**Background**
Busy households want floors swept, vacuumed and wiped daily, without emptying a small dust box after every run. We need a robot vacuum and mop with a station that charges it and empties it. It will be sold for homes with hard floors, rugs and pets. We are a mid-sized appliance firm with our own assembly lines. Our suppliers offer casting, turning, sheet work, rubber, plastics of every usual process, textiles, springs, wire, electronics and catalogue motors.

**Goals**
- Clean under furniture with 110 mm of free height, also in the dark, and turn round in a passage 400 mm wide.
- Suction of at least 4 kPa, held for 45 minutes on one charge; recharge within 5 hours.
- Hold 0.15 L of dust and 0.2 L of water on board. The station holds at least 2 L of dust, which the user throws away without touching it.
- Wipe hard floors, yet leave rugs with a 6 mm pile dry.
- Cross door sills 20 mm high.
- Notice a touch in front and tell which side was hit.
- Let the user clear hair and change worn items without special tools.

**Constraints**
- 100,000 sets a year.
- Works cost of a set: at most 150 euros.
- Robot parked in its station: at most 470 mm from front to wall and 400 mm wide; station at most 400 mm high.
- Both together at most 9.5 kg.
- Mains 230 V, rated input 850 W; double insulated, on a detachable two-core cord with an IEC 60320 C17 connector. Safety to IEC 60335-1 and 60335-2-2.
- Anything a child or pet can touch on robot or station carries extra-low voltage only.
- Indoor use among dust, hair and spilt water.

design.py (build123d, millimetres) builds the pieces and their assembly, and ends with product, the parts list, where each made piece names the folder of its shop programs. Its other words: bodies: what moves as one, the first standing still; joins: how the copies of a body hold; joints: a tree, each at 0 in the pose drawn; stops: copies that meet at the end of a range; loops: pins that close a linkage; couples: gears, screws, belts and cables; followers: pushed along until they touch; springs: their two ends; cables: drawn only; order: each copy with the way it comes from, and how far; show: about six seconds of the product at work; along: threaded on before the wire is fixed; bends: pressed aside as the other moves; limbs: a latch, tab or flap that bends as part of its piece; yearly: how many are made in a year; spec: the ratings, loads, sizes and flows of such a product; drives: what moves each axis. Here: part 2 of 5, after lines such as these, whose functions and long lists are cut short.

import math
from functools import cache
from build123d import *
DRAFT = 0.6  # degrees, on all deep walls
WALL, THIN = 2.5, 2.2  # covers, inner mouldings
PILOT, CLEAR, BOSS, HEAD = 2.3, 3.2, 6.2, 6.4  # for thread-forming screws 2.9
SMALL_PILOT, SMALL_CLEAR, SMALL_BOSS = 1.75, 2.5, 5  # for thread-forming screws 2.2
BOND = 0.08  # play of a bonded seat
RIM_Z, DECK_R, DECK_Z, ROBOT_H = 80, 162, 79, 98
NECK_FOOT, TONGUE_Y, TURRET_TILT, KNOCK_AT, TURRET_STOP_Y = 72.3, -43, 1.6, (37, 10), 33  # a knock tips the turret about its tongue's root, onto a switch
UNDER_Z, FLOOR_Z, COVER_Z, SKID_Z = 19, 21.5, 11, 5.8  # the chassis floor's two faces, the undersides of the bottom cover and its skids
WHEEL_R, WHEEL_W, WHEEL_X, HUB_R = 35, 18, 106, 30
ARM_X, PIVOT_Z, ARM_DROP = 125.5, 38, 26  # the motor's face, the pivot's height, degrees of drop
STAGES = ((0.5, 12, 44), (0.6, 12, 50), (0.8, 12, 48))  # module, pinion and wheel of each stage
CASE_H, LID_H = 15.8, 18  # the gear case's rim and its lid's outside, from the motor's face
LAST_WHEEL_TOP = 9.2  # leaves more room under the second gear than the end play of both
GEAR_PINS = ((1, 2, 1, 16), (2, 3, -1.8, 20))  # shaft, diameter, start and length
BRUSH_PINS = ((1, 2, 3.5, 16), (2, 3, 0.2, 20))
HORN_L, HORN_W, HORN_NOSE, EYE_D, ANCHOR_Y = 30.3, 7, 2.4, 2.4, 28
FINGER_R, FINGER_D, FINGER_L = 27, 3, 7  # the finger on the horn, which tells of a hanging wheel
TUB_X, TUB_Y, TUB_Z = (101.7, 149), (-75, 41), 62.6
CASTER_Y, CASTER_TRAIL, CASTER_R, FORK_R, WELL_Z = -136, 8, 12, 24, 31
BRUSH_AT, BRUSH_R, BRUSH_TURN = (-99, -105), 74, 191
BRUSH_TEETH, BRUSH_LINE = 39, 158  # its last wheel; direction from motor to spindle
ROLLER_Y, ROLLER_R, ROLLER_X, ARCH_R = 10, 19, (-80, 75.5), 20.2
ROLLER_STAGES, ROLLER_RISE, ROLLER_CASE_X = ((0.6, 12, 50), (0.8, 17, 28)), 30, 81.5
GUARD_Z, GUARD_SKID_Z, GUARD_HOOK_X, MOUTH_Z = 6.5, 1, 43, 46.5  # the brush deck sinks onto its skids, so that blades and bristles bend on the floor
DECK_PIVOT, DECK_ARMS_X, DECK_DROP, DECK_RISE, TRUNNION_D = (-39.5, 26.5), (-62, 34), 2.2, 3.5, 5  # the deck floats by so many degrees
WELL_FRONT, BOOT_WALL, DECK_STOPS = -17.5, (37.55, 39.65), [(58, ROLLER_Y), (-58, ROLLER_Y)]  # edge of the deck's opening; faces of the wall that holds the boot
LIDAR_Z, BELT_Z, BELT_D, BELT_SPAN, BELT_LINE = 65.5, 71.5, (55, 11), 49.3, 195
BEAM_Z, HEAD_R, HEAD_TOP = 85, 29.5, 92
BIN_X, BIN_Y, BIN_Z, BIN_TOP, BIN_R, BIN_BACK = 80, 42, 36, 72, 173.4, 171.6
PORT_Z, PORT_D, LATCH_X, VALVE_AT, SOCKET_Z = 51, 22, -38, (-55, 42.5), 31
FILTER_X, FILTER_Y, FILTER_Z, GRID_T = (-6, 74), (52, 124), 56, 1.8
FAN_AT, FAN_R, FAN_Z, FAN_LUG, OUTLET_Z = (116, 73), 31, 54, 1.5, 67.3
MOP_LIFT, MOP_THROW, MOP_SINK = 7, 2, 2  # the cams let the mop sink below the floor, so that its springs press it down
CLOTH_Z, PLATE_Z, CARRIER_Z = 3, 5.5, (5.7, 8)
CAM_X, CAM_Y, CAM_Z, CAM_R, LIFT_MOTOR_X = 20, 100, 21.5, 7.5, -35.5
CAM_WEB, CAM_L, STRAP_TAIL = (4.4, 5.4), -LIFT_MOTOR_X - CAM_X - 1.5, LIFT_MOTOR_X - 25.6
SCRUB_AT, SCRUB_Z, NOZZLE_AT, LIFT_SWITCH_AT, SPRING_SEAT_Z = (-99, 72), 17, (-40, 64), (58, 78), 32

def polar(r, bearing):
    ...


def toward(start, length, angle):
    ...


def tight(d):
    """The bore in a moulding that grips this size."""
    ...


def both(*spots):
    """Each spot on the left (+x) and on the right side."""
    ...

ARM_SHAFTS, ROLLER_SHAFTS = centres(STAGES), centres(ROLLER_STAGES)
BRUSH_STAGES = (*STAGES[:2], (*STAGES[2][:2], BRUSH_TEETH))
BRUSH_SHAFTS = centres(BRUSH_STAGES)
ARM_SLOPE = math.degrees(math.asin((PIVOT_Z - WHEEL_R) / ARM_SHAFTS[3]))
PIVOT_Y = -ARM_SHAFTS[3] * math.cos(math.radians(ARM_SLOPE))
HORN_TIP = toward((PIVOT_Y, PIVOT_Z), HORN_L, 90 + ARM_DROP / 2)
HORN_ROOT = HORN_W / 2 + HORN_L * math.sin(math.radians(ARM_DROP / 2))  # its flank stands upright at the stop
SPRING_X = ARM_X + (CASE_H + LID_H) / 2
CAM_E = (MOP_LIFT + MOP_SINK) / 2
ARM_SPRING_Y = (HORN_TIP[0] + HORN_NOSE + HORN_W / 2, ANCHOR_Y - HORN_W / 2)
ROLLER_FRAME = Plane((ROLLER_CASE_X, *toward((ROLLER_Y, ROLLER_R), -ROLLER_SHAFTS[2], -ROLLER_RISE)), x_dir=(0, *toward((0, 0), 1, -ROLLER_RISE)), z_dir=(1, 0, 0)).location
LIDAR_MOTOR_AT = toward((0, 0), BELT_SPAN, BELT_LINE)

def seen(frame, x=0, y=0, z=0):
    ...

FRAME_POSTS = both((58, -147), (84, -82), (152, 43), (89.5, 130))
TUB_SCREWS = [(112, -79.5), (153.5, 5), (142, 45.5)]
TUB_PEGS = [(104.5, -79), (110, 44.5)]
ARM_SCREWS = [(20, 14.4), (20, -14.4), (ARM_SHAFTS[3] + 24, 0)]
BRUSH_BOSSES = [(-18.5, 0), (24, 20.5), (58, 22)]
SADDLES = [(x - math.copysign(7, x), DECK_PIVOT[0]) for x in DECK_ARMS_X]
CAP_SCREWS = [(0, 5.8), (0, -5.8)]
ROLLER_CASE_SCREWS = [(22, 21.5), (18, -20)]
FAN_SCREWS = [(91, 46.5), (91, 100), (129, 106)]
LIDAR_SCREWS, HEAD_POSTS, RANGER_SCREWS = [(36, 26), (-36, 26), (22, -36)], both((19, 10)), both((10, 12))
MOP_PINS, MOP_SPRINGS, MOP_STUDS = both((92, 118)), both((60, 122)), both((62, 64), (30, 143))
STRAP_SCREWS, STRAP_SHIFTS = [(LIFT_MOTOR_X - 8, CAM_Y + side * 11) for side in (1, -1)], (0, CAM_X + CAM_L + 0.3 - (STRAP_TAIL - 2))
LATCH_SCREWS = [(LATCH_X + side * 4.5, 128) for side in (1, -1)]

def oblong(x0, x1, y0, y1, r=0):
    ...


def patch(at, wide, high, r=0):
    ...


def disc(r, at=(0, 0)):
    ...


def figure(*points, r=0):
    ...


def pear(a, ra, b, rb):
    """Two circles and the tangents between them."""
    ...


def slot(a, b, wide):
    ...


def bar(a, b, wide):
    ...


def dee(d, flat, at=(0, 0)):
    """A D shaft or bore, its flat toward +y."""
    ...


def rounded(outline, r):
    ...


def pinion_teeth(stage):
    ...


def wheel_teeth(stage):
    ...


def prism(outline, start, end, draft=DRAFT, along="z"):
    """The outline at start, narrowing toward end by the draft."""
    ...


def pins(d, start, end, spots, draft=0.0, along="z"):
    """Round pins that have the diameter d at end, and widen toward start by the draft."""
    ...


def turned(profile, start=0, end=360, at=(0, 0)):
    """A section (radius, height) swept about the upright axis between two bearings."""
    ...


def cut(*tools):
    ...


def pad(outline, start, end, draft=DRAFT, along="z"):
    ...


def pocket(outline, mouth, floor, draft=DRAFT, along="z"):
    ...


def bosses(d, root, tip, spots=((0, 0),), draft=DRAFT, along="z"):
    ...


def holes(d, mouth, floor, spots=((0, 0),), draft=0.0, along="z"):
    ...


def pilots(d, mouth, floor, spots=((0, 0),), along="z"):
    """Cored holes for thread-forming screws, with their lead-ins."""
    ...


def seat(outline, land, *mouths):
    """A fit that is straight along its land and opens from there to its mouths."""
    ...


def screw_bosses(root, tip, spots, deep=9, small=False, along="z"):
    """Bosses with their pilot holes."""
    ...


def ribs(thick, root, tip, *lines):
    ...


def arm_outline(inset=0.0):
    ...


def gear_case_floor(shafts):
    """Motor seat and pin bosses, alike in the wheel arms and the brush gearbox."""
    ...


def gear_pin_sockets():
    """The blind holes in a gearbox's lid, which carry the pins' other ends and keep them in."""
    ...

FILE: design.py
def make_wheel_arm():
    axle = [(ARM_SHAFTS[3], 0)]
    with BuildPart() as arm:
        pad(arm_outline(), CASE_H, 0)
        bosses(SMALL_BOSS + 0.6, CASE_H, 0, ARM_SCREWS[2:])
        pocket(arm_outline(THIN - 0.2), CASE_H, THIN)
        bosses(SMALL_BOSS, THIN, CASE_H, ARM_SCREWS[:2])
        pilots(SMALL_PILOT, CASE_H, CASE_H - 8.5, ARM_SCREWS)
        bosses(28.8, 0, TUB_X[0] - ARM_X - 0.2)  # sleeve round the motor, the inner trunnion
        holes(24.6, TUB_X[0] - ARM_X - 0.2, 0, draft=DRAFT)
        bosses(14, 0, -4, axle)
        add(turned([(9.2, 0), (9.2, -3), (10.6, -3), (10.6, 0)], at=axle[0]))  # hair labyrinth
        gear_case_floor(ARM_SHAFTS)
        for shaft, d, low, _ in GEAR_PINS:
            holes(tight(d), 6, low, [(ARM_SHAFTS[shaft], 0)])
        seat(disc(tight(10) / 2, axle[0]), (-2.8, 0), -4, THIN)
    return arm.part


@cache
def make_left_arm_lid():
    lean = 90 + ARM_DROP / 2 + ARM_SLOPE
    tip = toward((0, 0), HORN_L, lean)
    eye = toward(tip, HORN_NOSE, ARM_SLOPE)
    with BuildPart() as lid:
        pad(arm_outline() + disc(3, ARM_SCREWS[2]), CASE_H, LID_H, 0)
        pad(pear((0, 0), HORN_ROOT, tip, HORN_W / 2) + slot(tip, eye, HORN_W), CASE_H, LID_H, 0)  # the horn, with the eye for the spring's hook
        holes(EYE_D, CASE_H, LID_H, [eye])
        bosses(FINGER_D, CASE_H, CASE_H - FINGER_L, [toward((0, 0), FINGER_R, lean)])
        bosses(13, LID_H, LID_H + 2.6, draft=0)
        bosses(8, LID_H, TUB_X[1] - ARM_X + 0.3)  # outer trunnion
        holes(4, CASE_H, LID_H + 3.6, draft=DRAFT)
        bosses(12, LID_H, CASE_H + 4.6, [(ARM_SHAFTS[3], 0)], 0)
        holes(6, CASE_H, CASE_H + 4.6, [(ARM_SHAFTS[3], 0)])  # leaves a shoulder behind the bush
        gear_pin_sockets()
        cut(*pins(tight(8), CASE_H, CASE_H + 4, [(ARM_SHAFTS[3], 0)]), *pins(SMALL_CLEAR, CASE_H, LID_H, ARM_SCREWS))
    return lid.part


def make_right_arm_lid():
    with BuildPart() as lid:
        add(mirror(make_left_arm_lid(), Plane.XZ, mode=Mode.PRIVATE))
    return lid.part


def lighten(r0, r1, mouth, floor):
    """The ring between a gear's hub and its rim is cored out."""
    way = math.copysign(0.1, floor - mouth)
    cut(turned([(r0, mouth - way), (r0 + 0.1, floor), (r1 - 0.1, floor), (r1, mouth - way)]))


def make_motor_pinion():
    with BuildPart() as pinion:
        pad(pinion_teeth(STAGES[0]), 4.8, 9.8, 0)
        holes(tight(2), 4.8, 9.8)
    return pinion.part


def make_first_gear():
    with BuildPart() as gear:
        pad(wheel_teeth(STAGES[0]), 5.5, 9.5, 0)
        lighten(4.4, 8.6, 5.5, 7.5)
        pad(pinion_teeth(STAGES[1]), 9.5, CASE_H - 0.3, 0)
        holes(2.15, 5.5, CASE_H)
    return gear.part


def make_second_gear():
    with BuildPart() as gear:
        pad(pinion_teeth(STAGES[2]), THIN + 0.3, 10.2, 0)
        pad(wheel_teeth(STAGES[1]), 10.2, 14.6, 0)
        lighten(3.6, 12.2, 14.6, 12.2)
        bosses(6.6, 14.6, CASE_H - 0.3, draft=0)
        seat(disc(1.575), (5.5, CASE_H), THIN)
    return gear.part


def make_axle_gear():
    with BuildPart() as gear:
        pad(wheel_teeth(STAGES[2]), 3, LAST_WHEEL_TOP, 0)
        lighten(5.2, 15.8, LAST_WHEEL_TOP, 5.2)
        bosses(10, THIN + 0.3, CASE_H - 0.3)
        seat(dee(tight(AXLE_D), tight(AXLE_FLAT)), (3, 8.5), THIN, CASE_H)
    return gear.part


AXLE_D, AXLE_FLAT, AXLE_TIP_D, AXLE_Z = 6, 5.5, 4, (-17.5, -4.5, 2.5, 15.5, 19.8)  # hub seat, journal, gear seat, tip


def make_wheel_axle():
    with BuildPart() as axle:
        add(turned([(0, AXLE_Z[0]), (AXLE_D / 2 - 0.4, AXLE_Z[0]), (AXLE_D / 2, AXLE_Z[0] + 0.4), (AXLE_D / 2, AXLE_Z[3] - 0.4), (AXLE_D / 2 - 0.4, AXLE_Z[3]), (AXLE_TIP_D / 2, AXLE_Z[3]),
                    (AXLE_TIP_D / 2, AXLE_Z[4] - 0.4), (AXLE_TIP_D / 2 - 0.4, AXLE_Z[4]), (0, AXLE_Z[4])]))
        for start, end in (AXLE_Z[:2], AXLE_Z[2:4]):
            pocket(oblong(-AXLE_D, AXLE_D, AXLE_FLAT - AXLE_D / 2, AXLE_D), start, end, 0)
    return axle.part


WHEEL_Z = (WHEEL_X - ARM_X, WHEEL_X + WHEEL_W - ARM_X)


@cache
def make_wheel_hub():
    inner, outer = WHEEL_Z
    with BuildPart() as hub:
        bosses(2 * HUB_R, inner, outer)
        holes(2 * (HUB_R - THIN) - 0.4, outer, inner + THIN, draft=DRAFT)
        bosses(10.4, inner, AXLE_Z[1])
        add(turned([(11.4, inner + 1), (11.6, outer), (13, outer), (13.2, inner + 1)]))  # overlaps the arm's labyrinth
        ribs(1.6, inner + 1, outer - 5, *[(toward((0, 0), 4.5, angle), toward((0, 0), HUB_R - 1, angle)) for angle in range(0, 360, 60)])
        seat(dee(tight(AXLE_D), tight(AXLE_FLAT)), (AXLE_Z[0], AXLE_Z[0] + 5.5), AXLE_Z[1])
    return hub.part


TREAD_BLOCKS = 20


def make_tyre():
    inner, outer = WHEEL_Z
    middle, pitch = (inner + outer) / 2, 360 / TREAD_BLOCKS
    with BuildPart() as tyre:
        bosses(2 * (WHEEL_R - 2.2), inner, outer, draft=0)
        block = [(WHEEL_R - 2.5, middle), (WHEEL_R, middle), (WHEEL_R - 0.1, outer - 1), (WHEEL_R - 1.2, outer), (WHEEL_R - 2.5, outer)]
        other = [(r, 2 * middle - z) for r, z in block]
        add([turned(profile, (k + shift - 0.22) * pitch + ARM_SLOPE, (k + shift + 0.22) * pitch + ARM_SLOPE) for k in range(TREAD_BLOCKS) for profile, shift in ((block, 0), (other, 0.5))])
        holes(2 * HUB_R, inner, outer, draft=DRAFT)
    return tyre.part


DROP_SWITCH_AT = (131, PIVOT_Y + FINGER_R * math.sin(math.radians(ARM_DROP / 2)) + FINGER_D / 2 + 6.1)  # its lever is pressed in the last 4 mm of the wheel's drop


def trunnion_slot(side=1):
    """The two open bearings in the wheel housing's walls."""
    tools = []
    for d, x0, x1 in ((29.1, TUB_X[0] - 0.5, TUB_X[0] + 3.2), (8.3, TUB_X[1] + 0.5, TUB_X[1] - 3.2)):
        jaws = figure((PIVOT_Y - d / 2, PIVOT_Z), (PIVOT_Y + d / 2, PIVOT_Z), (PIVOT_Y + d / 2 + 0.3, FLOOR_Z), (PIVOT_Y - d / 2 - 0.3, FLOOR_Z))
        tools.append(prism(jaws + disc(d / 2, (PIVOT_Y, PIVOT_Z)), side * x0, side * x1, 0, "x"))
    return tools


@cache
def make_left_wheel_housing():
    (x0, x1), (y0, y1), roof = TUB_X, TUB_Y, TUB_Z - THIN
    with BuildPart() as tub:
        pad(figure((x0, y0), (x1 - 4, y0), (x1, y0 + 8.2), (x1, y1 - 9), (x1 - 9, y1), (x0, y1), r=3.5), FLOOR_Z, TUB_Z)
        add(prism(oblong(x0 + 0.3, ARM_X + 2.6, -40, 40), TUB_Z - 12, RIM_Z) & pins(2 * WHEEL_R + 8.4, x0, x1, [(0, WHEEL_R)], along="x")[0] & prism(oblong(x0, x1, -40, 40), roof, RIM_Z, 0))
        bosses(BOSS + 0.4, FLOOR_Z, FLOOR_Z + 9.5, TUB_SCREWS)
        ribs(2, FLOOR_Z, FLOOR_Z + 8, *[(spot, (spot[0] - 5 * (k == 1) - 3 * (k == 2), spot[1] + 5 * (k == 0) - 6 * (k == 2))) for k, spot in enumerate(TUB_SCREWS)])
        eye = (ANCHOR_Y, HORN_TIP[1])
        pad(disc(HORN_W / 2, eye) + figure((ANCHOR_Y - HORN_W / 2, eye[1]), (ANCHOR_Y - HORN_W / 2 - 0.1, TUB_Z - 1), (ANCHOR_Y + 7, TUB_Z - 1), toward(eye, HORN_W / 2, 30)), SPRING_X - 1.3, SPRING_X + 1.3, 0, "x")  # the spring's other eye
        holes(EYE_D, SPRING_X - 2, SPRING_X + 2, [eye], along="x")
        bosses(1.9, TUB_Z, TUB_Z + 4.5, [(DROP_SWITCH_AT[0] + x, DROP_SWITCH_AT[1]) for x in (-3.25, 3.25)], 0)  # pegs of the switch
        for x, y in TUB_PEGS:  # locate it in the floor
            pad(slot((x, y), (x + 1, y - math.copysign(3.4, y)), 4), FLOOR_Z, FLOOR_Z + WALL)
        bosses(CLEAR - 0.2, FLOOR_Z, UNDER_Z + 0.2, TUB_PEGS, 1)
        pocket(figure((x0 + THIN, y0 + THIN), (x1 - 5.5, y0 + THIN), (x1 - THIN, y0 + 8.7), (x1 - THIN, y1 - 9.9), (x1 - 9.9, y1 - THIN), (x0 + THIN, y1 - THIN), r=1.5), FLOOR_Z, roof)
        cut(prism(oblong(x0 + THIN + 0.45, ARM_X + 0.3, -38, 38), roof, RIM_Z) & pins(2 * WHEEL_R + 4, x0, x1, [(0, WHEEL_R)], along="x")[0])
        pad(oblong(ARM_X + CASE_H - 1, x1 - 2, -1.5, 1.5), roof, 2 * WHEEL_R - 12 + 0.01, 0)  # the arm's upper stop
        cut(*trunnion_slot())
        front = PIVOT_Y - HORN_ROOT - 0.8  # the slot's end stops the horn; its bay lets the finger through
        pocket(oblong(SPRING_X - 1.8, SPRING_X + 1.8, front, PIVOT_Y + HORN_ROOT + 0.02) + oblong(SPRING_X - FINGER_L - 2, SPRING_X, front + 2, front + 8), TUB_Z, roof, 0)
        pilots(PILOT, FLOOR_Z, FLOOR_Z + 8, TUB_SCREWS)
    return tub.part


def make_right_wheel_housing():
    with BuildPart() as tub:
        add(mirror(make_left_wheel_housing(), Plane.YZ, mode=Mode.PRIVATE))
    return tub.part


def coil(outer, wire, length):
    with BuildPart() as spring:
        bosses(outer, 0, length, draft=0)
        holes(outer - 2 * wire, 0, length)
    return spring.part


ARM_SPRING, MOP_SPRING = (7.5, 0.9, ARM_SPRING_Y[1] - ARM_SPRING_Y[0]), (8, 0.5, SPRING_SEAT_Z - CARRIER_Z[1] - MOP_LIFT)  # outside, wire, fitted length


def make_arm_spring():
    return coil(*ARM_SPRING)


def make_mop_spring():
    return coil(*MOP_SPRING)


# Caster, built about its swivel axis

FORK_Z, CASTER_W, STEM_D = (6, WELL_Z - 2), 18, 4
CASTER_PLATE, CASTER_LEDGE, CASTER_FINGER = 1.5, WELL_Z + 8, 7.7  # the socket's plate, the edge that its fingers snap over, and their outer faces


def caster_pocket():
    return prism(oblong(-CASTER_W / 2 - 0.6, CASTER_W / 2 + 0.6, -CASTER_TRAIL - CASTER_R - 0.8, -CASTER_TRAIL + CASTER_R + 0.8, 3), 0, 2 * CASTER_R + 0.7)


def make_caster_fork():
    low, top = FORK_Z
    bowl = lambda inset: turned(figure((0, low + inset), (FORK_R - 10, low + inset), (FORK_R - 4 - inset / 2, low + 2 + inset), (FORK_R - 0.2 - inset, low + 8 + inset / 2), (FORK_R - inset, top), (0, top)))
    with BuildPart() as fork:
        add(bowl(0))
        cut(bowl(2))
        add(prism(oblong(-CASTER_W / 2 - 2.8, CASTER_W / 2 + 2.8, -CASTER_TRAIL - CASTER_R - 2.8, -CASTER_TRAIL + CASTER_R + 2.8, 5), low, 2 * CASTER_R + 2.6) & bowl(0.5))
        bosses(8.4, 2 * CASTER_R + 2, WELL_Z - CASTER_PLATE - 0.1)
        cut(caster_pocket())
        holes(tight(STEM_D), WELL_Z, 2 * CASTER_R + 0.7)
        holes(tight(3), -FORK_R, FORK_R, [(-CASTER_TRAIL, CASTER_R)], along="x")
    return fork.part


def make_caster_roller():
    half = CASTER_W / 2
    with BuildPart() as roller:
        add(turned([(1.58, 0), (1.67, -half), (CASTER_R - 2, -half), (CASTER_R - 0.5, -half / 2), (CASTER_R, 0), (CASTER_R - 0.5, half / 2), (CASTER_R - 2, half), (1.67, half)]))
        for way in (1, -1):
            cut(turned([(3.7, way * half), (3.9, way), (CASTER_R - 4, way), (CASTER_R - 3.8, way * half)]))
    return roller.part


STEM_Z, STEM_GROOVE = (2 * CASTER_R + 1, WELL_Z + 13.2), (3.2, WELL_Z + 11.15, WELL_Z + 11.8)


def make_caster_stem():
    (low, top), (d, z0, z1), r = STEM_Z, STEM_GROOVE, STEM_D / 2
    with BuildPart() as stem:
        add(turned([(0, low), (r - 0.3, low), (r, low + 0.3), (r, z0), (d / 2, z0), (d / 2, z1), (r, z1), (r, top - 0.3), (r - 0.3, top), (0, top)]))
    return stem.part


def make_caster_socket():
    """The caster swivels in it; its two fingers snap into the chassis, and let go when a hand pulls"""
    low, top, face = WELL_Z - CASTER_PLATE, CASTER_LEDGE, CASTER_FINGER
    finger = [(face - 1, WELL_Z), (face, WELL_Z), (face, top - 0.05), (face + 0.7, top + 0.65), (face + 0.7, top + 0.9), (face - 0.3, top + 2.5), (face - 1, top + 2.5)]
    with BuildPart() as socket:
        bosses(24, low, WELL_Z, draft=0)
        bosses(7.4, WELL_Z, WELL_Z + 11, draft=0)
        for side in (1, -1):
            pad(figure(*[(side * x, z) for x, z in finger]), -2.5, 2.5, 0, "y")
            pocket(oblong(side * face, side * (face + 0.8), -2.6, 2.6), WELL_Z, low, 0)  # the mould reaches through to the hooks
        holes(STEM_D + 0.25, low, WELL_Z + 11)
    return socket.part


# Side brush

def train_outline(shafts, radii, inset=0.0):
    circles = [((x, 0), r - inset) for x, r in zip(shafts, radii)]
    return pear(*circles[0], *circles[1]) + pear(*circles[1], *circles[2])


def make_brush_gear_case():
    """The chassis floor is its lid"""
    shafts, radii = (0, *BRUSH_SHAFTS[2:]), (14.8, 18.3, 19)
    with BuildPart() as case:
        pad(train_outline(shafts, radii), CASE_H, 0)
        bosses(BOSS + 0.6, CASE_H, CASE_H - 9.5, BRUSH_BOSSES)
        ribs(2, CASE_H, CASE_H - 8, *[(spot, (min(max(spot[0], 0), BRUSH_SHAFTS[3]), 0)) for spot in BRUSH_BOSSES])
        pocket(train_outline(shafts, radii, 2), CASE_H, THIN)
        pilots(PILOT, CASE_H, CASE_H - 8, BRUSH_BOSSES)
        gear_case_floor(BRUSH_SHAFTS)
        for (shaft, d, low, _), mouth in zip(BRUSH_PINS, (5.3, THIN)):  # with lead-ins, as the case is lowered onto its pins
            holes(d + 0.05, mouth, low - 0.1, [(BRUSH_SHAFTS[shaft], 0)])
            holes(d + 0.05, mouth, mouth - 0.5, [(BRUSH_SHAFTS[shaft], 0)], 40)
        holes(7.25, 0, THIN, [(BRUSH_SHAFTS[3], 0)])
        holes(7.25, THIN, THIN - 0.5, [(BRUSH_SHAFTS[3], 0)], 40)
    return case.part


BRUSH_HUB_Z, BRUSH_SQUARE = (5.3, 10.3), 4.8


def make_brush_spindle():
    """The last gear of the side brush, with its shaft and square end"""
    end = FLOOR_Z + CASE_H - BRUSH_HUB_Z[0] - 2
    with BuildPart() as spindle:
        pad(wheel_teeth(BRUSH_STAGES[2]), 2.6, LAST_WHEEL_TOP, 0)
        lighten(4.8, 12.4, LAST_WHEEL_TOP, 4.8)
        bosses(7, 2.6, 0, draft=0)
        bosses(8.8, LAST_WHEEL_TOP, CASE_H - 0.1)
        bosses(6.8, CASE_H - 0.1, end - 3)
        pad(patch((0, 0), BRUSH_SQUARE, BRUSH_SQUARE, 0.6), end - 3, end, 0)
        holes(3, 0, end - 8, draft=DRAFT)
        pilots(SMALL_PILOT, end, end - 6)
    return spindle.part


TUFT_ROOT, TUFT_W, ARM_REACH = 15, 3, 29


def make_side_brush():
    low, top = BRUSH_HUB_Z
    with BuildPart() as hub:
        bosses(24, top, low, draft=10)
        for k in range(3):
            add(Rot(0, 0, 120 * k) * prism(figure((6, -4.5), (ARM_REACH, -3.3), (ARM_REACH, 3.3), (6, 4.5), r=1), top, low, 2))
        cut(*[Rot(0, 0, 120 * k) * prism(oblong(TUFT_ROOT, ARM_REACH + 1, -TUFT_W / 2, TUFT_W / 2), low, low + 3, 0) for k in range(3)])
        lighten(4.6, 9.4, top, low + 2)
        pocket(Rot(0, 0, BRUSH_LINE - BRUSH_TURN) * patch((0, 0), BRUSH_SQUARE + 0.1, BRUSH_SQUARE + 0.1, 0.5), top, low + 2, 0)
        holes(SMALL_CLEAR, low, top)
    return hub.part


def make_bristle_tuft():
    root = BRUSH_HUB_Z[0] + 1.5
    rows = [(ARM_REACH + 1, TUFT_W, 3, root), (40, 4.4, 2.6, root - 1.6), (50, 6.6, 2.1, 2.8), (61, 9.6, 1.6, 1.2), (BRUSH_R, 13, 1.2, 0.62)]  # radius, width, thickness, height
    with BuildPart() as tuft:
        loft([Plane.YZ.offset(r) * patch((0, z), wide, thick).face() for r, wide, thick, z in rows], ruled=True)
        pad(patch((0, root), TUFT_W, 3), TUFT_ROOT, ARM_REACH + 1, 0, "x")
    return tuft.part


# Roller

ROLLER_AXIS = [(ROLLER_Y, ROLLER_R)]
HOUSING_X = (-100, ROLLER_CASE_X - 0.05)

ROLLER_EARS = [seen(ROLLER_FRAME, *spot)[1:] for spot in ROLLER_CASE_SCREWS]
MOUTH_Y, MOUTH, BOOT_T = ROLLER_Y + 21.5, (54, 14), 1.2
BOOT_HALF, SADDLE_Z = MOUTH[0] / 2 + 6, DECK_PIVOT[1] + TRUNNION_D / 2 + 0.2
DECK_ARM_Z = (FLOOR_Z + (WELL_FRONT - DECK_PIVOT[0]) * math.tan(math.radians(DECK_DROP)) + 0.02, DECK_PIVOT[1] + 4)  # they land on the floor's edge when the robot is lifted
LATCH_BAR = 29.45  # from the roller's axis


def arch(r, flare):
    """The housing's section: a half round on walls that open downward."""
    return (disc(r, ROLLER_AXIS[0]) & oblong(-40, 60, ROLLER_R + 0.3, 60)) + figure((ROLLER_Y - r, ROLLER_R + 0.3), (ROLLER_Y + r, ROLLER_R + 0.3), (ROLLER_Y + r + flare, 0), (ROLLER_Y - r - flare, 0))


def roller_room():
    return (prism(arch(ARCH_R, 0.22), -110, 110, 0, "x") & prism(oblong(HOUSING_X[0] + 2, HOUSING_X[1] - 2.3, -40, 60), 0, 60, 0.55)) \
        + prism(patch((0, ROLLER_Y + 10), MOUTH[0] + 0.6, 19), ROLLER_R + 1, MOUTH_Z + MOUTH[1] / 2)


def make_roller_housing():
    x0, x1 = HOUSING_X
    half = math.sqrt((ARCH_R + THIN) ** 2 - (FLOOR_Z - ROLLER_R) ** 2)
    plan = oblong(x0, x1 + 2, ROLLER_Y - half, ROLLER_Y + half)
    (top_y, top_z), (low_y, low_z) = ROLLER_EARS
    with BuildPart() as housing:
        add(prism(oblong(x0, x1 + 2, -40, 60), FLOOR_Z, 60) & pins(2 * (ARCH_R + THIN), -110, 110, ROLLER_AXIS, along="x")[0])
        pad(plan, FLOOR_Z, GUARD_Z)
        pad(patch((0, ROLLER_Y + 9.8), MOUTH[0] + 5, 23, 2), FLOOR_Z + 6, MOUTH_Z + MOUTH[1] / 2 + THIN)  # riser and mouth toward the bin
        pad(patch((0, MOUTH_Z), MOUTH[0] + 4.4, MOUTH[1] + 4.4, 2), ROLLER_Y + 19, MOUTH_Y, DRAFT, "y")
        pad(oblong(x1 - 8.6, x1 + 2, top_y - 3, top_y + 3), ROLLER_R + 15, top_z + 3)  # ears for the gearbox
        pad(oblong(x1 - 8.6, x1 + 2, low_y - 3, low_y + 5), FLOOR_Z, GUARD_Z)
        pocket(oblong(x1 - 6.8, x1 - 1.8, low_y - 1.2, low_y + 3.6), FLOOR_Z, low_z + 3, 1)
        for x, (saddle, y) in zip(DECK_ARMS_X, SADDLES):  # two arms of channel section, with trunnions
            pad(oblong(x - 4.2, x + 4.2, y - 4, ROLLER_Y - 15, 1.5), *DECK_ARM_Z)
            bosses(TRUNNION_D, x, saddle + math.copysign(2, saddle - x), [DECK_PIVOT], 0, "x")
            pocket(oblong(x - 2, x + 2, y - 1.8, ROLLER_Y - half - 0.5, 0.5), DECK_ARM_Z[0], DECK_ARM_Z[1] - THIN)
        for x in (GUARD_HOOK_X, -GUARD_HOOK_X):  # ledges for the guard's hooks in front, brackets for its latches behind
            pad(figure((ROLLER_Y - 21, FLOOR_Z), (ROLLER_Y - half - 1.1, FLOOR_Z), (ROLLER_Y - half - 1, FLOOR_Z - 1), (ROLLER_Y - 21, FLOOR_Z - 8)), x - 5, x + 5, 0, "x")
            pad(oblong(x - 7.6, x + 7.6, ROLLER_Y + 21, ROLLER_Y + LATCH_BAR + 2.2, 1), FLOOR_Z, FLOOR_Z - 4.5)
            pocket(oblong(x - 5.5, x + 5.5, ROLLER_Y + half + 0.05, ROLLER_Y + LATCH_BAR + 0.05), FLOOR_Z - 4.5, FLOOR_Z)
        cut(roller_room())
        pocket(oblong(x1, x1 + 5, -40, 60), 0, 70, 0)
        pocket(patch((0, MOUTH_Z), MOUTH[0], MOUTH[1], 1), MOUTH_Y, ROLLER_Y + 17, DRAFT, "y")
        holes(13, x1, x1 - 4, ROLLER_AXIS, along="x")
        pilots(PILOT, x1, x1 - 7.8, ROLLER_EARS, along="x")
    return housing.part


def make_pivot_cap():
    """Shuts a trunnion of the brush deck into its saddle."""
    with BuildPart() as cap:
        pad(slot(*CAP_SCREWS, SMALL_BOSS), 0, 2, 0)
        holes(SMALL_CLEAR, 0, 2, CAP_SCREWS)
    return cap.part


def make_suction_boot():
    """A bellows from the floating deck to the bin, whose front presses its lip; built along z, which lies along y in the robot."""
    flange, lip = BOOT_WALL[1] - MOUTH_Y + 0.05, BIN_Y - MOUTH_Y + 0.8
    section = [(0, 0), (2.2, 0), (2.2, 0.9), (5.2, 1.5), (5.2, 4.5), (BOOT_T, 5.6), (BOOT_T, flange), (3.6, flange), (3.6, flange + 1.1), (1.4, flange + 1.2), (2.5, lip), (1.7, lip), (0, flange + 1), (0, 4.9), (4.2, 3.7), (4.2, 2.3), (0, 1.5)]
    with BuildPart() as boot:
        with BuildSketch(Plane.YZ):
            Polygon(*[(MOUTH[1] / 2 + out, z) for out, z in section], align=None)
        sweep(path=patch((0, 0), *MOUTH, 1).wire())
    return boot.part


ROLLER_CASE_H, ROLLER_LID_H, ROLLER_RADII, STEP_PIN_L = 12.6, 14.8, (14.4, 18.2, 14.7), 16


def make_roller_gear_case():
    with BuildPart() as case:
        pad(train_outline(ROLLER_SHAFTS, ROLLER_RADII), ROLLER_CASE_H, 0)
        bosses(BOSS + 0.6, ROLLER_CASE_H, 0, ROLLER_CASE_SCREWS)
        ribs(2.4, ROLLER_CASE_H, 0, *[(spot, (ROLLER_SHAFTS[1], 0)) for spot in ROLLER_CASE_SCREWS])
        pocket(train_outline(ROLLER_SHAFTS, ROLLER_RADII, 2), ROLLER_CASE_H, 2)
        cut(*pins(10.1, 0, 2, [(0, 0)]), *pins(2.8, 0, 2, [(0, 8), (0, -8)]), *pins(tight(3), 0, 2, [(ROLLER_SHAFTS[1], 0)]), *pins(12.2, 0, 2, [(ROLLER_SHAFTS[2], 0)]))
        holes(CLEAR, ROLLER_CASE_H, 0, ROLLER_CASE_SCREWS, DRAFT)
    return case.part


def make_roller_gear_lid():
    outline = train_outline(ROLLER_SHAFTS, ROLLER_RADII)
    for spot in ROLLER_CASE_SCREWS:
        outline += slot(spot, (ROLLER_SHAFTS[1], 0), BOSS + 0.8)
    with BuildPart() as lid:
        pad(outline, ROLLER_CASE_H, ROLLER_LID_H, 0)
        bosses(6.4, ROLLER_LID_H, STEP_PIN_L + 1.5, [(ROLLER_SHAFTS[1], 0)])  # the pin is shut in between this and the roller's housing
        bosses(7.5, ROLLER_LID_H, ROLLER_LID_H + 1.8, [(ROLLER_SHAFTS[2], 0)])  # the socket gear's shaft ends on the floor of its blind hole
        cut(*pins(3.05, ROLLER_CASE_H, STEP_PIN_L + 0.1, [(ROLLER_SHAFTS[1], 0)]), *pins(4.1, ROLLER_CASE_H, ROLLER_LID_H + 0.1, [(ROLLER_SHAFTS[2], 0)]), *pins(CLEAR, ROLLER_CASE_H, ROLLER_LID_H, ROLLER_CASE_SCREWS))
    return lid.part


def make_roller_pinion():
    with BuildPart() as pinion:
        pad(pinion_teeth(ROLLER_STAGES[0]), 5, 12, 0)
        holes(2.27, 5, 12)
    return pinion.part


def make_roller_step_gear():
    with BuildPart() as gear:
        pad(pinion_teeth(ROLLER_STAGES[1]), 2.2, 8, 0)
        pad(wheel_teeth(ROLLER_STAGES[0]), 8, 12, 0)
        lighten(3.6, 12.2, 12, 10)
        bosses(6.6, 12, ROLLER_CASE_H - 0.2, draft=0)
        holes(3.15, 2, ROLLER_CASE_H)
    return gear.part


SQUARE, SOCKET_WHEEL_TOP = 6, 7.3  # the roller's drive end; the face that runs under the step gear's wheel


def make_roller_socket_gear():
    with BuildPart() as gear:
        pad(wheel_teeth(ROLLER_STAGES[1]), 2.2, SOCKET_WHEEL_TOP, 0)
        lighten(5, 8.4, SOCKET_WHEEL_TOP, 4.4)
        bosses(11.9, 2.2, -2.4)
        bosses(3.8, SOCKET_WHEEL_TOP, ROLLER_LID_H)
        pocket(patch((0, 0), SQUARE + 0.3, SQUARE + 0.3, 0.5), -2.4, 4.4)
    return gear.part


# The roller's pieces are built along z, which lies along x in the robot.
CORE_D, CORE_WALL, SLEEVE_R, BLADES, ROLLER_TWIST = 16, 2, 10, 4, 90


def make_roller_core():
    with BuildPart() as core:
        bosses(CORE_D, *ROLLER_X, draft=0)
        holes(CORE_D - 2 * CORE_WALL, *ROLLER_X)
    return core.part


def twisted(section):
    start, end = ROLLER_X
    return Solid.extrude_linear_with_rotation(Pos(0, 0, start) * section.face(), (0, 0, start), (0, 0, end - start), ROLLER_TWIST)


def make_roller_blades():
    """A rubber sleeve with four spiral blades."""
    section = disc(SLEEVE_R)
    for k in range(BLADES):
        section += Rot(0, 0, 360 * k / BLADES) * figure((SLEEVE_R - 1, -0.9), (ROLLER_R - 0.01, -0.5), (ROLLER_R - 0.01, 0.5), (SLEEVE_R - 1, 0.9))
    with BuildPart() as sleeve:
        add(twisted(section), clean=False)
        holes(CORE_D + 0.1, *ROLLER_X)
    return sleeve.part


def make_bristle_row():
    with BuildPart() as row:
        add(twisted(figure((SLEEVE_R + 0.03, -1), (ROLLER_R - 0.06, -1.4), (ROLLER_R - 0.06, 1.4), (SLEEVE_R + 0.03, 1))), clean=False)
    return row.part


def roller_plug(face, way):
    """A flange against hair, on a spigot in the core."""
    bosses(24, face, face + way * 2.4, draft=0)
    bosses(CORE_D - 2 * CORE_WALL - 0.26, face, face - way * 10)


def make_drive_plug():
    face = ROLLER_X[1]
    with BuildPart() as plug:
        roller_plug(face, 1)
        pad(patch((0, 0), SQUARE + 0.1, SQUARE + 0.1, 0.8), face + 2.4, ROLLER_CASE_X + 3)
        holes(7.4, face - 10, face, draft=DRAFT)
        holes(2.2, face, ROLLER_CASE_X + 1, draft=DRAFT)
    return plug.part


IDLER_Z = ROLLER_X[0] - 5  # the idle bearing's inner face


def make_idle_plug():
    face = ROLLER_X[0]
    with BuildPart() as plug:
        roller_plug(face, -1)
        bosses(4.8, face - 2.4, IDLER_Z, draft=2)
        holes(7.4, face + 10, face + 4, draft=DRAFT)
        holes(tight(3), IDLER_Z, face + 4)
    return plug.part


def make_idle_cap():
    """Holds the bearing 623 and fills the housing's section; its flat foot stands on the guard."""
    back = IDLER_Z - 6.4
    outline = lambda inset: disc(ARCH_R - 0.15 - inset) & oblong(-30, 30, GUARD_Z - ROLLER_R + 0.05 + inset, 30)
    with BuildPart() as cap:
        pad(outline(0), IDLER_Z + 1.5, back)
        pocket(outline(2), IDLER_Z + 1.5, back + 2)
        bosses(13.6, back + 1, IDLER_Z)
        seat(disc(tight(10) / 2), (IDLER_Z - 4, IDLER_Z - 1.4), IDLER_Z)
        holes(7.5, IDLER_Z - 4, IDLER_Z - 5.2, draft=5)
    return cap.part


GUARD_EDGES, GUARD_SLOT, GUARD_LOW = (-28.2, 24.2), 15.3, GUARD_Z - 2  # from the roller's axis
SQUEEGEE_L, SQUEEGEE_Y = 150, ROLLER_Y + 18
SQUEEGEE_STUDS = [(k * 24, SQUEEGEE_Y) for k in range(-3, 4)]
SQUEEGEE_LIP = [(SQUEEGEE_Y + 2, GUARD_LOW - 1.2), (SQUEEGEE_Y + 5, 0.1)]  # its upper face, from root to edge


def guard_catches():
    """Two hooks in front, and behind two hairpin latches whose free legs a thumb pushes in."""
    seat, top = FLOOR_Z + 0.05, FLOOR_Z + 9.5
    hook = [(-25.2, GUARD_Z - 1), (-23.65, GUARD_Z - 1), (-23.5, seat), (-22.75, seat), (-22.75, seat + 0.6), (-24, seat + 3.2), (-24.9, seat + 3.2)]
    latch = [(22.6, GUARD_Z - 1), (24.2, GUARD_Z - 1), (24.5, top - 2.6), (25.4, top - 1.6), (26.7, top - 1.6), (27.6, top - 2.6), (27.9, GUARD_LOW), (LATCH_BAR - 0.3, GUARD_LOW), (LATCH_BAR - 0.1, seat),
             (LATCH_BAR + 0.8, seat), (LATCH_BAR + 0.8, seat + 0.6), (LATCH_BAR - 0.2, seat + 4), (29.1, top - 1.8), (27.4, top), (24.6, top), (22.9, top - 1.8)]
    return [prism(figure(*[(ROLLER_Y + y, z) for y, z in line]), x - 6, x + 6, 0, "x") & prism(oblong(x - 5.1, x + 5.1, -30, 50), GUARD_LOW, top + 1) for line in (hook, latch) for x in (GUARD_HOOK_X, -GUARD_HOOK_X)]


def make_roller_guard():
    (x0, x1), (front, back) = HOUSING_X, (ROLLER_Y + edge for edge in GUARD_EDGES)
    skid = figure((front + 2, GUARD_LOW), (ROLLER_Y - 8, GUARD_SKID_Z), (ROLLER_Y + 8, GUARD_SKID_Z), (back - 2, GUARD_LOW))
    with BuildPart() as guard:
        pad(oblong(x0, x1 - 0.5, front, back, 3), GUARD_Z, GUARD_LOW, 0)
        pocket(oblong(ROLLER_X[0] - 3, ROLLER_X[1] + 3, ROLLER_Y - GUARD_SLOT, ROLLER_Y + GUARD_SLOT, 3), GUARD_Z, GUARD_LOW, 0)
        add(guard_catches())
        cut(*[prism(oblong(x - 5.3, x + 5.3, ROLLER_Y - 23.6, ROLLER_Y - 21), GUARD_Z, GUARD_LOW, 0) for x in (GUARD_HOOK_X, -GUARD_HOOK_X)])  # the mould reaches through to the hooks
        pocket(figure((front - 1, GUARD_Z - 0.2), (front + 2, GUARD_LOW), (front - 1, GUARD_LOW)), x0, x1, 0, "x")  # rides up on a rug
        add([prism(skid, x - 2, x + 2, 0, "x") & prism(oblong(x - 1.1, x + 1.1, front, back), GUARD_LOW, 0) for x in (ROLLER_X[0] - 6, ROLLER_X[1] + 4.2)])
        holes(2.1, GUARD_Z, GUARD_LOW, SQUEEGEE_STUDS)
        ribs(1.8, GUARD_Z, GUARD_Z + 9, *[((x0 + 2.7, ROLLER_Y + y), (IDLER_Z - 6.6, ROLLER_Y + y)) for y in (-8, 8)])  # keep the idle cap in
    return guard.part


def make_squeegee():
    """Its lip trails on the floor behind the roller, and its studs are pulled through the guard."""
    (y0, z0), (y1, z1) = SQUEEGEE_LIP
    with BuildPart() as blade:
        pad(figure((y0 - 4.4, GUARD_LOW), (y0, GUARD_LOW), (y0, z0), (y1, z1), (y1 - 0.7, z1 - 0.1), (y0 - 1.1, z0), (y0 - 4.4, z0)), -SQUEEGEE_L / 2, SQUEEGEE_L / 2, 0, "x")
        add([turned([(0, GUARD_LOW), (1.05, GUARD_LOW), (1.05, GUARD_Z + 0.05), (1.6, GUARD_Z + 0.1), (1.6, GUARD_Z + 0.5), (0.8, GUARD_Z + 1.7), (0, GUARD_Z + 1.7)], at=stud) for stud in SQUEEGEE_STUDS])
    return blade.part


OUTLET = (38, 7)


def make_outlet_gasket():
    web, thick = 3.2, 3
    with BuildPart() as gasket:
        pad(patch((0, 0), OUTLET[0] + 2 * web, OUTLET[1] + 2 * web, web), 0, thick, 0)
        pocket(patch((0, 0), *OUTLET, 1), 0, thick, 0)
    return gasket.part


# Lidar

LIDAR_TOP, RING_Z, TRAY_Z = LIDAR_Z + THIN, LIDAR_Z + THIN - 5, (68.6, 70.4)
LIDAR_MOTOR_SCREWS = [toward(LIDAR_MOTOR_AT, way * 8.5, BELT_LINE + 90) for way in (1, -1)]
INDEX_R, INDEX_SLOTS = 21.5, 15
KNOCK_SWITCH_AT = (KNOCK_AT[0], KNOCK_AT[1] - 0.1)


def make_lidar_base():
    outline = pear((0, 0), 31, LIDAR_MOTOR_AT, 14) + patch((KNOCK_AT[0] - 4, KNOCK_AT[1]), 20, 20, 3) + patch((0, TURRET_STOP_Y - 3), 10, 12, 2)
    for spot in LIDAR_SCREWS:
        outline += pear((0, 0), 18, spot, 4.2)
    with BuildPart() as base:
        pad(outline, LIDAR_Z, LIDAR_TOP, 0)
        bosses(30.2, LIDAR_Z, RING_Z - 2.6)
        seat(disc((26 + BOND) / 2), (RING_Z, RING_Z + 1.2), LIDAR_TOP)  # seat of the bearing 6803
        holes(23.4, RING_Z, RING_Z - 0.6, draft=10)
        bosses(9, RING_Z - 0.6, RING_Z + 0.4, draft=0)
        cut(*pins(4, RING_Z - 3, RING_Z + 1, [(0, 0)]), *pins(CLEAR, LIDAR_Z, LIDAR_TOP, LIDAR_SCREWS), *pins(6.1, LIDAR_Z, LIDAR_TOP, [LIDAR_MOTOR_AT]), *pins(2.2, LIDAR_Z, LIDAR_TOP, LIDAR_MOTOR_SCREWS))
        pocket(patch((0, -INDEX_R), 6 + BOND, 4 + BOND), LIDAR_Z, LIDAR_TOP, 0)
        pocket(patch(KNOCK_SWITCH_AT, SWITCH_BODY[2] + BOND, SWITCH_BODY[0] + BOND), LIDAR_Z, LIDAR_TOP, 0)
        bosses(3.6, LIDAR_TOP, NECK_FOOT - (TURRET_STOP_Y + 1.8 - TONGUE_Y) * math.tan(math.radians(TURRET_TILT)), [(0, TURRET_STOP_Y)])  # stops the turret
    return base.part


def make_lidar_head():
    (low, top), drum, spigot = TRAY_Z, BELT_D[0] / 2 - 1, (17 - BOND) / 2
    with BuildPart() as head:
        add(turned([(6.6, RING_Z), (8.2, RING_Z), (spigot - 0.04, RING_Z + 0.3), (spigot, LIDAR_TOP - 1.2), (spigot, LIDAR_TOP), (9.5, LIDAR_TOP), (9.7, low), (HEAD_R, low), (HEAD_R, top), (drum, top), (drum, BELT_Z + 1.2),
                    (drum - 2, BELT_Z + 1.2), (drum - 2, top), (6.7, top)]))
        slots = [360 * k / INDEX_SLOTS for k in range(INDEX_SLOTS)]
        cut(*[Rot(0, 0, angle) * prism(patch((0, -INDEX_R), 2 if angle else 3.6, 3), top, low, 1) for angle in slots if all(math.dist(polar(INDEX_R, angle), post) > 5 for post in HEAD_POSTS)])
        screw_bosses(top, HEAD_TOP - 2, HEAD_POSTS, 6, small=True)
        screw_bosses(top, BEAM_Z - 6, RANGER_SCREWS, 6, small=True)
    return head.part


def lidar_window():
    return prism(patch((0, BEAM_Z - 0.5), 36, 8, 3), -HEAD_R - 1, -18, 1, "y")


def make_lidar_hood():
    with BuildPart() as hood:
        bosses(2 * HEAD_R - 0.4, BELT_Z + 1.3, HEAD_TOP)
        fillet(hood.edges().filter_by(GeomType.CIRCLE).sort_by(Axis.Z)[-1], 1.5)
        holes(2 * HEAD_R - 4.2, BELT_Z, HEAD_TOP - 2, draft=DRAFT)
        holes(SMALL_CLEAR, HEAD_TOP, HEAD_TOP - 2, HEAD_POSTS)
        cut(lidar_window())
    return hood.part


PULLEY_Z, PULLEY_D = (BELT_Z - 2.4, BELT_Z + 2.2), 12


def make_lidar_pulley():
    (low, top), floor, r = PULLEY_Z, BELT_D[1] / 2 - 1, PULLEY_D / 2
    with BuildPart() as pulley:
        add(turned([(tight(2) / 2, low), (r, low), (r, BELT_Z - 1.4), (floor, BELT_Z - 1), (floor, BELT_Z + 1), (r, BELT_Z + 1.4), (r, top), (tight(2) / 2, top)]))
        lighten(2.2, 3.3, top, BELT_Z - 0.6)
    return pulley.part


# Bin and tank, and the air's way to the fan

BIN_FLOOR, LID_TOP, BIN_WALL = BIN_Z + 2, BIN_TOP + 2, 2
TANK_WALL = [(-31, BIN_Y + 0.8), (-31, BIN_Y + 17), (-15, BIN_Y + 34), (-15, BIN_BACK - 0.8)]
FILLER_AT, FILLER_D, FLAP_STUDS, INLET_STUDS = (-48, 112), 13, both((5, PORT_Z + 14.6)), [(x, MOUTH_Z + 13) for x in (-22, 0, 22)]


def bin_outline(inset=0.0):
    return rounded(oblong(-BIN_X + inset, BIN_X - inset, BIN_Y + inset, BIN_BACK - inset) & disc(BIN_R - inset), 3.5 - inset)


def bin_room():
    return prism(bin_outline(BIN_WALL), BIN_TOP, BIN_FLOOR)


def outlet_notch(x0, x1):
    return prism(oblong(x0, x1, FAN_AT[1] - OUTLET[0] / 2, FAN_AT[1] + OUTLET[0] / 2), LID_TOP, OUTLET_Z - OUTLET[1] / 2)


def latch_notch():
    return prism(oblong(LATCH_X - 13, LATCH_X + 13, 155, 180), FLOOR_Z, BIN_Z - 0.5, 2)


def make_bin():
    """Dust on the left, water on the right."""
    with BuildPart() as tub:
        pad(bin_outline(), BIN_TOP, FLOOR_Z + 0.5)
        cut(bin_room(), latch_notch())
        pocket(oblong(-90, 90, 30, BIN_BACK - 2.9) & (disc(BIN_R - 2.9) + oblong(-90, 90, 0, 148)), FLOOR_Z, BIN_Z, 0.55)  # a skirt is left at the rear
        ribs(2.6, BIN_FLOOR, BIN_TOP, *zip(TANK_WALL, TANK_WALL[1:]))
        bosses(2, BIN_FLOOR, BIN_TOP, TANK_WALL[1:3])
        screw_bosses(BIN_Z, BIN_Z - 5, LATCH_SCREWS, 5.6, small=True)
        cut(outlet_notch(BIN_X - 3, BIN_X + 1))
        pocket(patch((0, MOUTH_Z), MOUTH[0], MOUTH[1], 1), BIN_Y - 1, BIN_Y + 3, 0, "y")
        holes(8 + BOND, BIN_Y - 1, BIN_Y + 3, [VALVE_AT], along="y")
        holes(PORT_D, BIN_BACK + 1, BIN_BACK - 3, [(0, PORT_Z)], along="y")
        holes(2.6, BIN_BACK + 1, BIN_BACK - 3, FLAP_STUDS, along="y")
        holes(2.6, BIN_Y - 1, BIN_Y + 3, INLET_STUDS, along="y")
    return tub.part


def well_outline(grow=0.0):
    return oblong(FILTER_X[0] - grow, FILTER_X[1] + grow, FILTER_Y[0] - grow, FILTER_Y[1] + grow, 3 + grow)


def make_bin_lid():
    """With the filter's well. Without cover, filter and grid the well is the opening through which the bin is tipped out and wiped."""
    (x0, x1), (y0, y1), ledge, nail = FILTER_X, FILTER_Y, FILTER_Z - GRID_T, toward(FILLER_AT, 11, 90)
    with BuildPart() as lid:
        pad(bin_outline(), BIN_TOP, LID_TOP, 0)
        pad(bin_outline(BIN_WALL + 0.1) - bin_outline(BIN_WALL + 1.3) - oblong(x1 - 6, 90, 0, y1 + 6) - [bar(a, b, 3.4) for a, b in zip(TANK_WALL, TANK_WALL[1:])], BIN_TOP, BIN_TOP - 1.4, 0)  # locates it for welding
        pad(well_outline(2), BIN_TOP, ledge - 1.8)
        pad(oblong(x1 + 0.2, BIN_X - BIN_WALL, FAN_AT[1] - OUTLET[0] / 2 - 2, FAN_AT[1] + OUTLET[0] / 2 + 2), BIN_TOP, OUTLET_Z - OUTLET[1] / 2 - 2)  # the outlet, welded to the bin's wall
        pocket(well_outline(), LID_TOP, ledge)
        cut(outlet_notch(x1 - 1, BIN_X + 1))
        pocket(well_outline(-2.5), ledge, ledge - 2, 0)
        pad(pear(FILLER_AT, 11, nail, 7), BIN_TOP, BIN_TOP - 1.5, 0)
        pocket(pear(FILLER_AT, 9, nail, 5), LID_TOP, BIN_TOP + 0.5, 0)
        holes(FILLER_D, LID_TOP, BIN_TOP - 2, [FILLER_AT])
    return lid.part


def make_filter_grid():
    """Lies loose under the filter, keeps fluff out of its pleats, and is lifted by its bars"""
    (x0, x1), (y0, y1) = FILTER_X, FILTER_Y
    cell = ((x1 - x0 - 8) / 4, (y1 - y0 - 8) / 3)
    with BuildPart() as grid:
        pad(well_outline(-0.5), FILTER_Z - GRID_T, FILTER_Z, 0)
        cut(*[prism(patch((x0 + 4 + (i + 0.5) * cell[0], y0 + 4 + (j + 0.5) * cell[1]), cell[0] - 2, cell[1] - 2, 1.5), FILTER_Z, FILTER_Z - 2, 0) for i in range(4) for j in range(3)])
    return grid.part


FILTER_H, FILTER_INSET, COVER_SEAL_Z, COVER_SEAL = 8, 1.6, (LID_TOP - 4.2, LID_TOP - 1.2), (-1.85, 0.65)  # the cover's seal: its two faces; its inner and outer edge from the well's wall


def cover_outline(grow=0.0):
    """The well and its outlet."""
    half = OUTLET[0] / 2 + grow
    return oblong(FILTER_X[0] - grow, FILTER_X[1] + grow, FILTER_Y[0] - grow, FILTER_Y[1] + grow, max(3 + grow, 0.5)) + oblong(FILTER_X[1] - 6, BIN_X + min(grow, 0), FAN_AT[1] - half, FAN_AT[1] + half)


def make_filter_cover():
    """Closes the well, and holds the filter down by its ribs"""
    (x0, x1), (y0, y1), (low, top) = FILTER_X, FILTER_Y, COVER_SEAL_Z
    with BuildPart() as cover:
        pad(cover_outline(-0.15), LID_TOP, top, 0)
        pad(cover_outline(COVER_SEAL[0]), top, low, 0)
        pocket(cover_outline(COVER_SEAL[0] - 1.8), low, LID_TOP - THIN, 0)
        ribs(1.5, low, FILTER_Z + FILTER_H, *[((x0 + 5, y), (x1 - 5, y)) for y in (y0 + 2.75, y1 - 2.75)])
        pocket(slot((x0 + 9, y0 + 28), (x0 + 9, y1 - 28), 6), LID_TOP, LID_TOP - 1, 0)  # for a fingernail
    return cover.part


def make_cover_seal():
    thick = COVER_SEAL_Z[1] - COVER_SEAL_Z[0]
    with BuildPart() as seal:
        pad(cover_outline(COVER_SEAL[1]), 0, thick, 0)
        pocket(cover_outline(COVER_SEAL[0]), 0, thick, 0)
    return seal.part


def make_filler_plug():
    """Its bead snaps under the lid, and its pinhole lets air follow the water"""
    vent, neck = 0.65, FILLER_D / 2 + 0.35
    with BuildPart() as plug:
        add(turned([(vent, LID_TOP), (8.8, LID_TOP), (8.8, BIN_TOP + 0.5), (neck, BIN_TOP + 0.5), (neck, BIN_TOP - 1.6), (neck + 0.4, BIN_TOP - 1.8), (neck + 0.4, BIN_TOP - 2.2), (6, BIN_TOP - 3.5),
                    (4.4, BIN_TOP - 3.5), (4.6, BIN_TOP + 0.4), (vent, BIN_TOP + 0.4)]))
    return plug.part


FLAP_T, FLAP_Y = 1.2, BIN_BACK - (BIN_TOP - PORT_Z) * math.tan(math.radians(DRAFT))
INLET_FLAP_Y, INLET_HINGE = BIN_Y + BIN_WALL + (BIN_TOP - MOUTH_Z) * math.tan(math.radians(DRAFT)), MOUTH[1] / 2 + 1.5


def flap_studs(studs):
    """They are pulled through the bin's wall."""
    add([turned([(0, 0), (1.3, 0), (1.3, -BIN_WALL - 0.05), (1.9, -BIN_WALL - 0.1), (1.9, -BIN_WALL - 0.6), (1, -BIN_WALL - 2), (0, -BIN_WALL - 2)], at=stud) for stud in studs])


def make_port_flap():
    """Shuts the emptying port until the station sucks it open; built on the port's middle, z outward"""
    studs = [(x, z - PORT_Z) for x, z in FLAP_STUDS]
    with BuildPart() as flap:
        pad(disc(PORT_D / 2 + 1.5) + oblong(-8, 8, 0, studs[0][1] + 2.4, 2), 0, FLAP_T, 0)
        flap_studs(studs)
    return flap.part


def make_inlet_flap():
    """Hangs inside the bin's mouth and keeps the dust in, until the fan's air lifts it; built on the mouth's middle, z inward"""
    studs = [(x, z - MOUTH_Z) for x, z in INLET_STUDS]
    with BuildPart() as flap:
        pad(oblong(-MOUTH[0] / 2 - 1, MOUTH[0] / 2 + 1, -MOUTH[1] / 2 - 1, studs[0][1] + 2.6, 1.5), 0, 0.8, 0)
        flap_studs(studs)
    return flap.part


LATCH_Z, LATCH_ROOT, LATCH_BARB = (BIN_Z - 7.1, BIN_Z - 5), 133, 156


def make_bin_latch():
    low, top = LATCH_Z
    with BuildPart() as latch:
        pad(oblong(LATCH_X - 8, LATCH_X + 8, LATCH_SCREWS[0][1] - 4, 165.5, 2), low, top, 0)
        pad(figure((LATCH_BARB - 7, low), (LATCH_BARB, low), (LATCH_BARB - 0.05, FLOOR_Z + 3), (LATCH_BARB - 1, FLOOR_Z + 3)), LATCH_X - 1.5, LATCH_X + 1.5, 0, "x")
        pad(oblong(LATCH_X - 7, LATCH_X + 7, 163.5, 165.3, 0.6), low, low - 3, 0)  # finger ridge
        holes(SMALL_CLEAR, low, top, LATCH_SCREWS)
    return latch.part


HOOD_R, HOOD_X = 21, BIN_X + 2.2


def hood_room():
    return pins(2 * (HOOD_R - 2), FAN_Z, OUTLET_Z + OUTLET[1] / 2 + 0.5, [FAN_AT], DRAFT)[0]


def make_fan_hood():
    """Leads the filtered air from the bin into the fan's eye"""
    plate = disc(HOOD_R + 4, FAN_AT)
    for spot in FAN_SCREWS:
        plate += pear(FAN_AT, 9, spot, 3.8)
    with BuildPart() as hood:
        pad(plate, FAN_Z, FAN_Z + 2, 0)
        bosses(2 * HOOD_R, FAN_Z, OUTLET_Z + OUTLET[1] / 2 + 2.5, [FAN_AT])
        pad(patch((FAN_AT[1], OUTLET_Z), OUTLET[0] + 3.6, OUTLET[1] + 4.6, 2), FAN_AT[0] - 4, HOOD_X, DRAFT, "x")
        cut(hood_room())
        pocket(patch((FAN_AT[1], OUTLET_Z), OUTLET[0] - 1, OUTLET[1], 1), HOOD_X, FAN_AT[0] - 5, DRAFT, "x")
        holes(2 * HOOD_R + 3, FAN_Z, FAN_Z + 0.7, [FAN_AT])
        holes(CLEAR, FAN_Z, FAN_Z + 2, FAN_SCREWS)
    return hood.part


def make_fan_seal():
    with BuildPart() as seal:
        bosses(2 * HOOD_R + 2.6, 0, 1, draft=0)
        holes(2 * HOOD_R - 5, 0, 1)
    return seal.part


# Mop, built lying on the floor; in the dock it is raised

def mop_outline(inset=0.0):
    return rounded(disc(168 - inset) & oblong(-134 + inset, 134 - inset, 49 + inset / 2, 200), 8)


YOKE_Z, ECCENTRIC_R, STUD_Z = CAM_Z + CAM_E + CAM_R - MOP_LIFT, 5.5, 9.6
YOKE_W, TAPE, TAPES_AT = 2 * (CAM_E + CAM_R) + 1.4, (170, 16, 1), [(0, 84), (0, 128)]
SCRUB_SCREWS = [(SCRUB_AT[0], SCRUB_AT[1] + way * 7.5) for way in (1, -1)]


def yoke_windows():
    return [prism(patch((side * CAM_X, CAM_Y), 7, YOKE_W), CARRIER_Z[0], YOKE_Z) for side in (1, -1)]


def make_mop_carrier():
    low, top = CARRIER_Z
    with BuildPart() as carrier:
        pad(mop_outline(5), low, top, 0)
        for side in (1, -1):  # yokes over the cams
            pad(patch((side * CAM_X, CAM_Y), 6, YOKE_W + 5, 0.8), top, YOKE_Z + 2)
        cut(*yoke_windows())
        pocket(oblong(LIFT_MOTOR_X - 28, LIFT_MOTOR_X + 3, CAM_Y - 10, CAM_Y + 10, 2), low, top, 0)  # clears the lift motor's cradle
        bosses(27, top, SCRUB_Z, [SCRUB_AT])  # the scrub motor's seat
        holes(23, low, SCRUB_Z - 2, [SCRUB_AT], DRAFT)
        bosses(9, top, top + 3.6, MOP_PINS)
        bosses(6.4, top, top + 3, MOP_SPRINGS)
        holes(2.6, low, top + 1.2, MOP_SPRINGS)
        bosses(5.5, top, top + 1.5, [NOZZLE_AT])  # the nozzle: a tapered spigot for hose of 2.5 bore
        bosses(2.6, top, top + 8, [NOZZLE_AT], 2.5)
        add([prism(slot((x - MOP_THROW - 0.3, y), (x + MOP_THROW + 0.3, y), 9), top, STUD_Z - 0.2, 0) for x, y in MOP_STUDS])
        cut(*[prism(slot((x - MOP_THROW - 0.3, y), (x + MOP_THROW + 0.3, y), SMALL_BOSS + 0.3), low, STUD_Z, 0) for x, y in MOP_STUDS])
        cut(*pins(tight(5), low, top + 4, MOP_PINS), *pins(1.3, low, top + 8, [NOZZLE_AT], 1), *pins(7.2, SCRUB_Z - 2, SCRUB_Z, [SCRUB_AT]), *pins(2.2, SCRUB_Z - 2, SCRUB_Z, SCRUB_SCREWS))
        holes(HEAD, low, top, FRAME_POSTS[-2:])  # for the driver
        ribs(1.6, top, top + 3, ((-78, 56), (118, 56)), ((-80, 133), (80, 133)), ((-78, 56), (-78, 133)), ((78, 56), (78, 133)))
    return carrier.part


def make_mop_plate():
    with BuildPart() as plate:
        pad(mop_outline(), CLOTH_Z, PLATE_Z, 0)
        screw_bosses(PLATE_Z, STUD_Z, MOP_STUDS, STUD_Z - CLOTH_Z, small=True)
        holes(HEAD, CLOTH_Z, PLATE_Z, FRAME_POSTS[-2:])  # for the driver
        ribs(2, PLATE_Z, PLATE_Z + 6, *[((SCRUB_AT[0] + way * (ECCENTRIC_R + 1.05), SCRUB_AT[1] - 4.5), (SCRUB_AT[0] + way * (ECCENTRIC_R + 1.05), SCRUB_AT[1] + 4.5)) for way in (1, -1)])
        pocket(slot((NOZZLE_AT[0] - 2, NOZZLE_AT[1]), (NOZZLE_AT[0] + 2, NOZZLE_AT[1]), 4), PLATE_Z, CLOTH_Z, 0)
        pocket(slot((-115, NOZZLE_AT[1] + 6), (115, NOZZLE_AT[1] + 6), 3) + slot(NOZZLE_AT, (NOZZLE_AT[0], NOZZLE_AT[1] + 6), 3), CLOTH_Z, CLOTH_Z + 1, 0)  # spreads the water across the cloth
        cut(*[prism(patch(spot, TAPE[0] + 0.6, TAPE[1] + 0.6), CLOTH_Z, CLOTH_Z + TAPE[2], 0) for spot in TAPES_AT])
    return plate.part


def make_hook_tape():
    with BuildPart() as tape:
        pad(patch((0, 0), *TAPE[:2]), 0, TAPE[2], 0)
    return tape.part


def make_mop_cloth():
    with BuildPart() as cloth:
        pad(mop_outline(-1), 0, CLOTH_Z, 0)
    return cloth.part


def make_scrub_eccentric():
    with BuildPart() as eccentric:
        bosses(2 * ECCENTRIC_R - 0.12, PLATE_Z + 1, PLATE_Z + 6.5, [(0, MOP_THROW)])
        pocket(dee(tight(4), tight(3.5)), PLATE_Z + 1, PLATE_Z + 6.5, 0)
        holes(2.6, PLATE_Z + 6.5, PLATE_Z + 2.6, [(0, 4.5)], DRAFT)
    return eccentric.part


def make_lift_cam():
    """Built along z, outward; its lobe points to -y. A web parts the cross shaft's seat from the motor's."""
    with BuildPart() as cam:
        pad(disc(CAM_R, (0, -CAM_E)), -2.5, 2.5, 0)
        bosses(5.8, 2.5, CAM_L)
        seat(dee(tight(3), tight(2.5)), (0.5, CAM_WEB[0]), -2.5)
        seat(dee(tight(3), tight(2.5)), (CAM_WEB[1], 10.5), 15)
        holes(5.5, 2.5, -0.5, [(0, -7)], 2)
    return cam.part


LIFT_SHAFT_L = 2 * (CAM_X + CAM_WEB[0]) - 0.2


def make_lift_shaft():
    with BuildPart() as shaft:
        pad(dee(3, 2.5), -LIFT_SHAFT_L / 2, LIFT_SHAFT_L / 2, 0)
    return shaft.part

def make_motor_strap():
    """One holds the lift motor in its cradle; the lip of a second keeps the far cam on its shaft."""
    tail = STRAP_TAIL
    with BuildPart() as strap:
        pad(slot(*STRAP_SCREWS, 8) + oblong(tail - 2, STRAP_SCREWS[0][0], CAM_Y - 3, CAM_Y + 3), CAM_Z + 5, CAM_Z + 7, 0)
        pad(oblong(tail - 2, tail, CAM_Y - 3, CAM_Y + 3), CAM_Z + 5, CAM_Z + 1, 1)
        holes(SMALL_CLEAR, CAM_Z + 5, CAM_Z + 7, STRAP_SCREWS)
    return strap.part
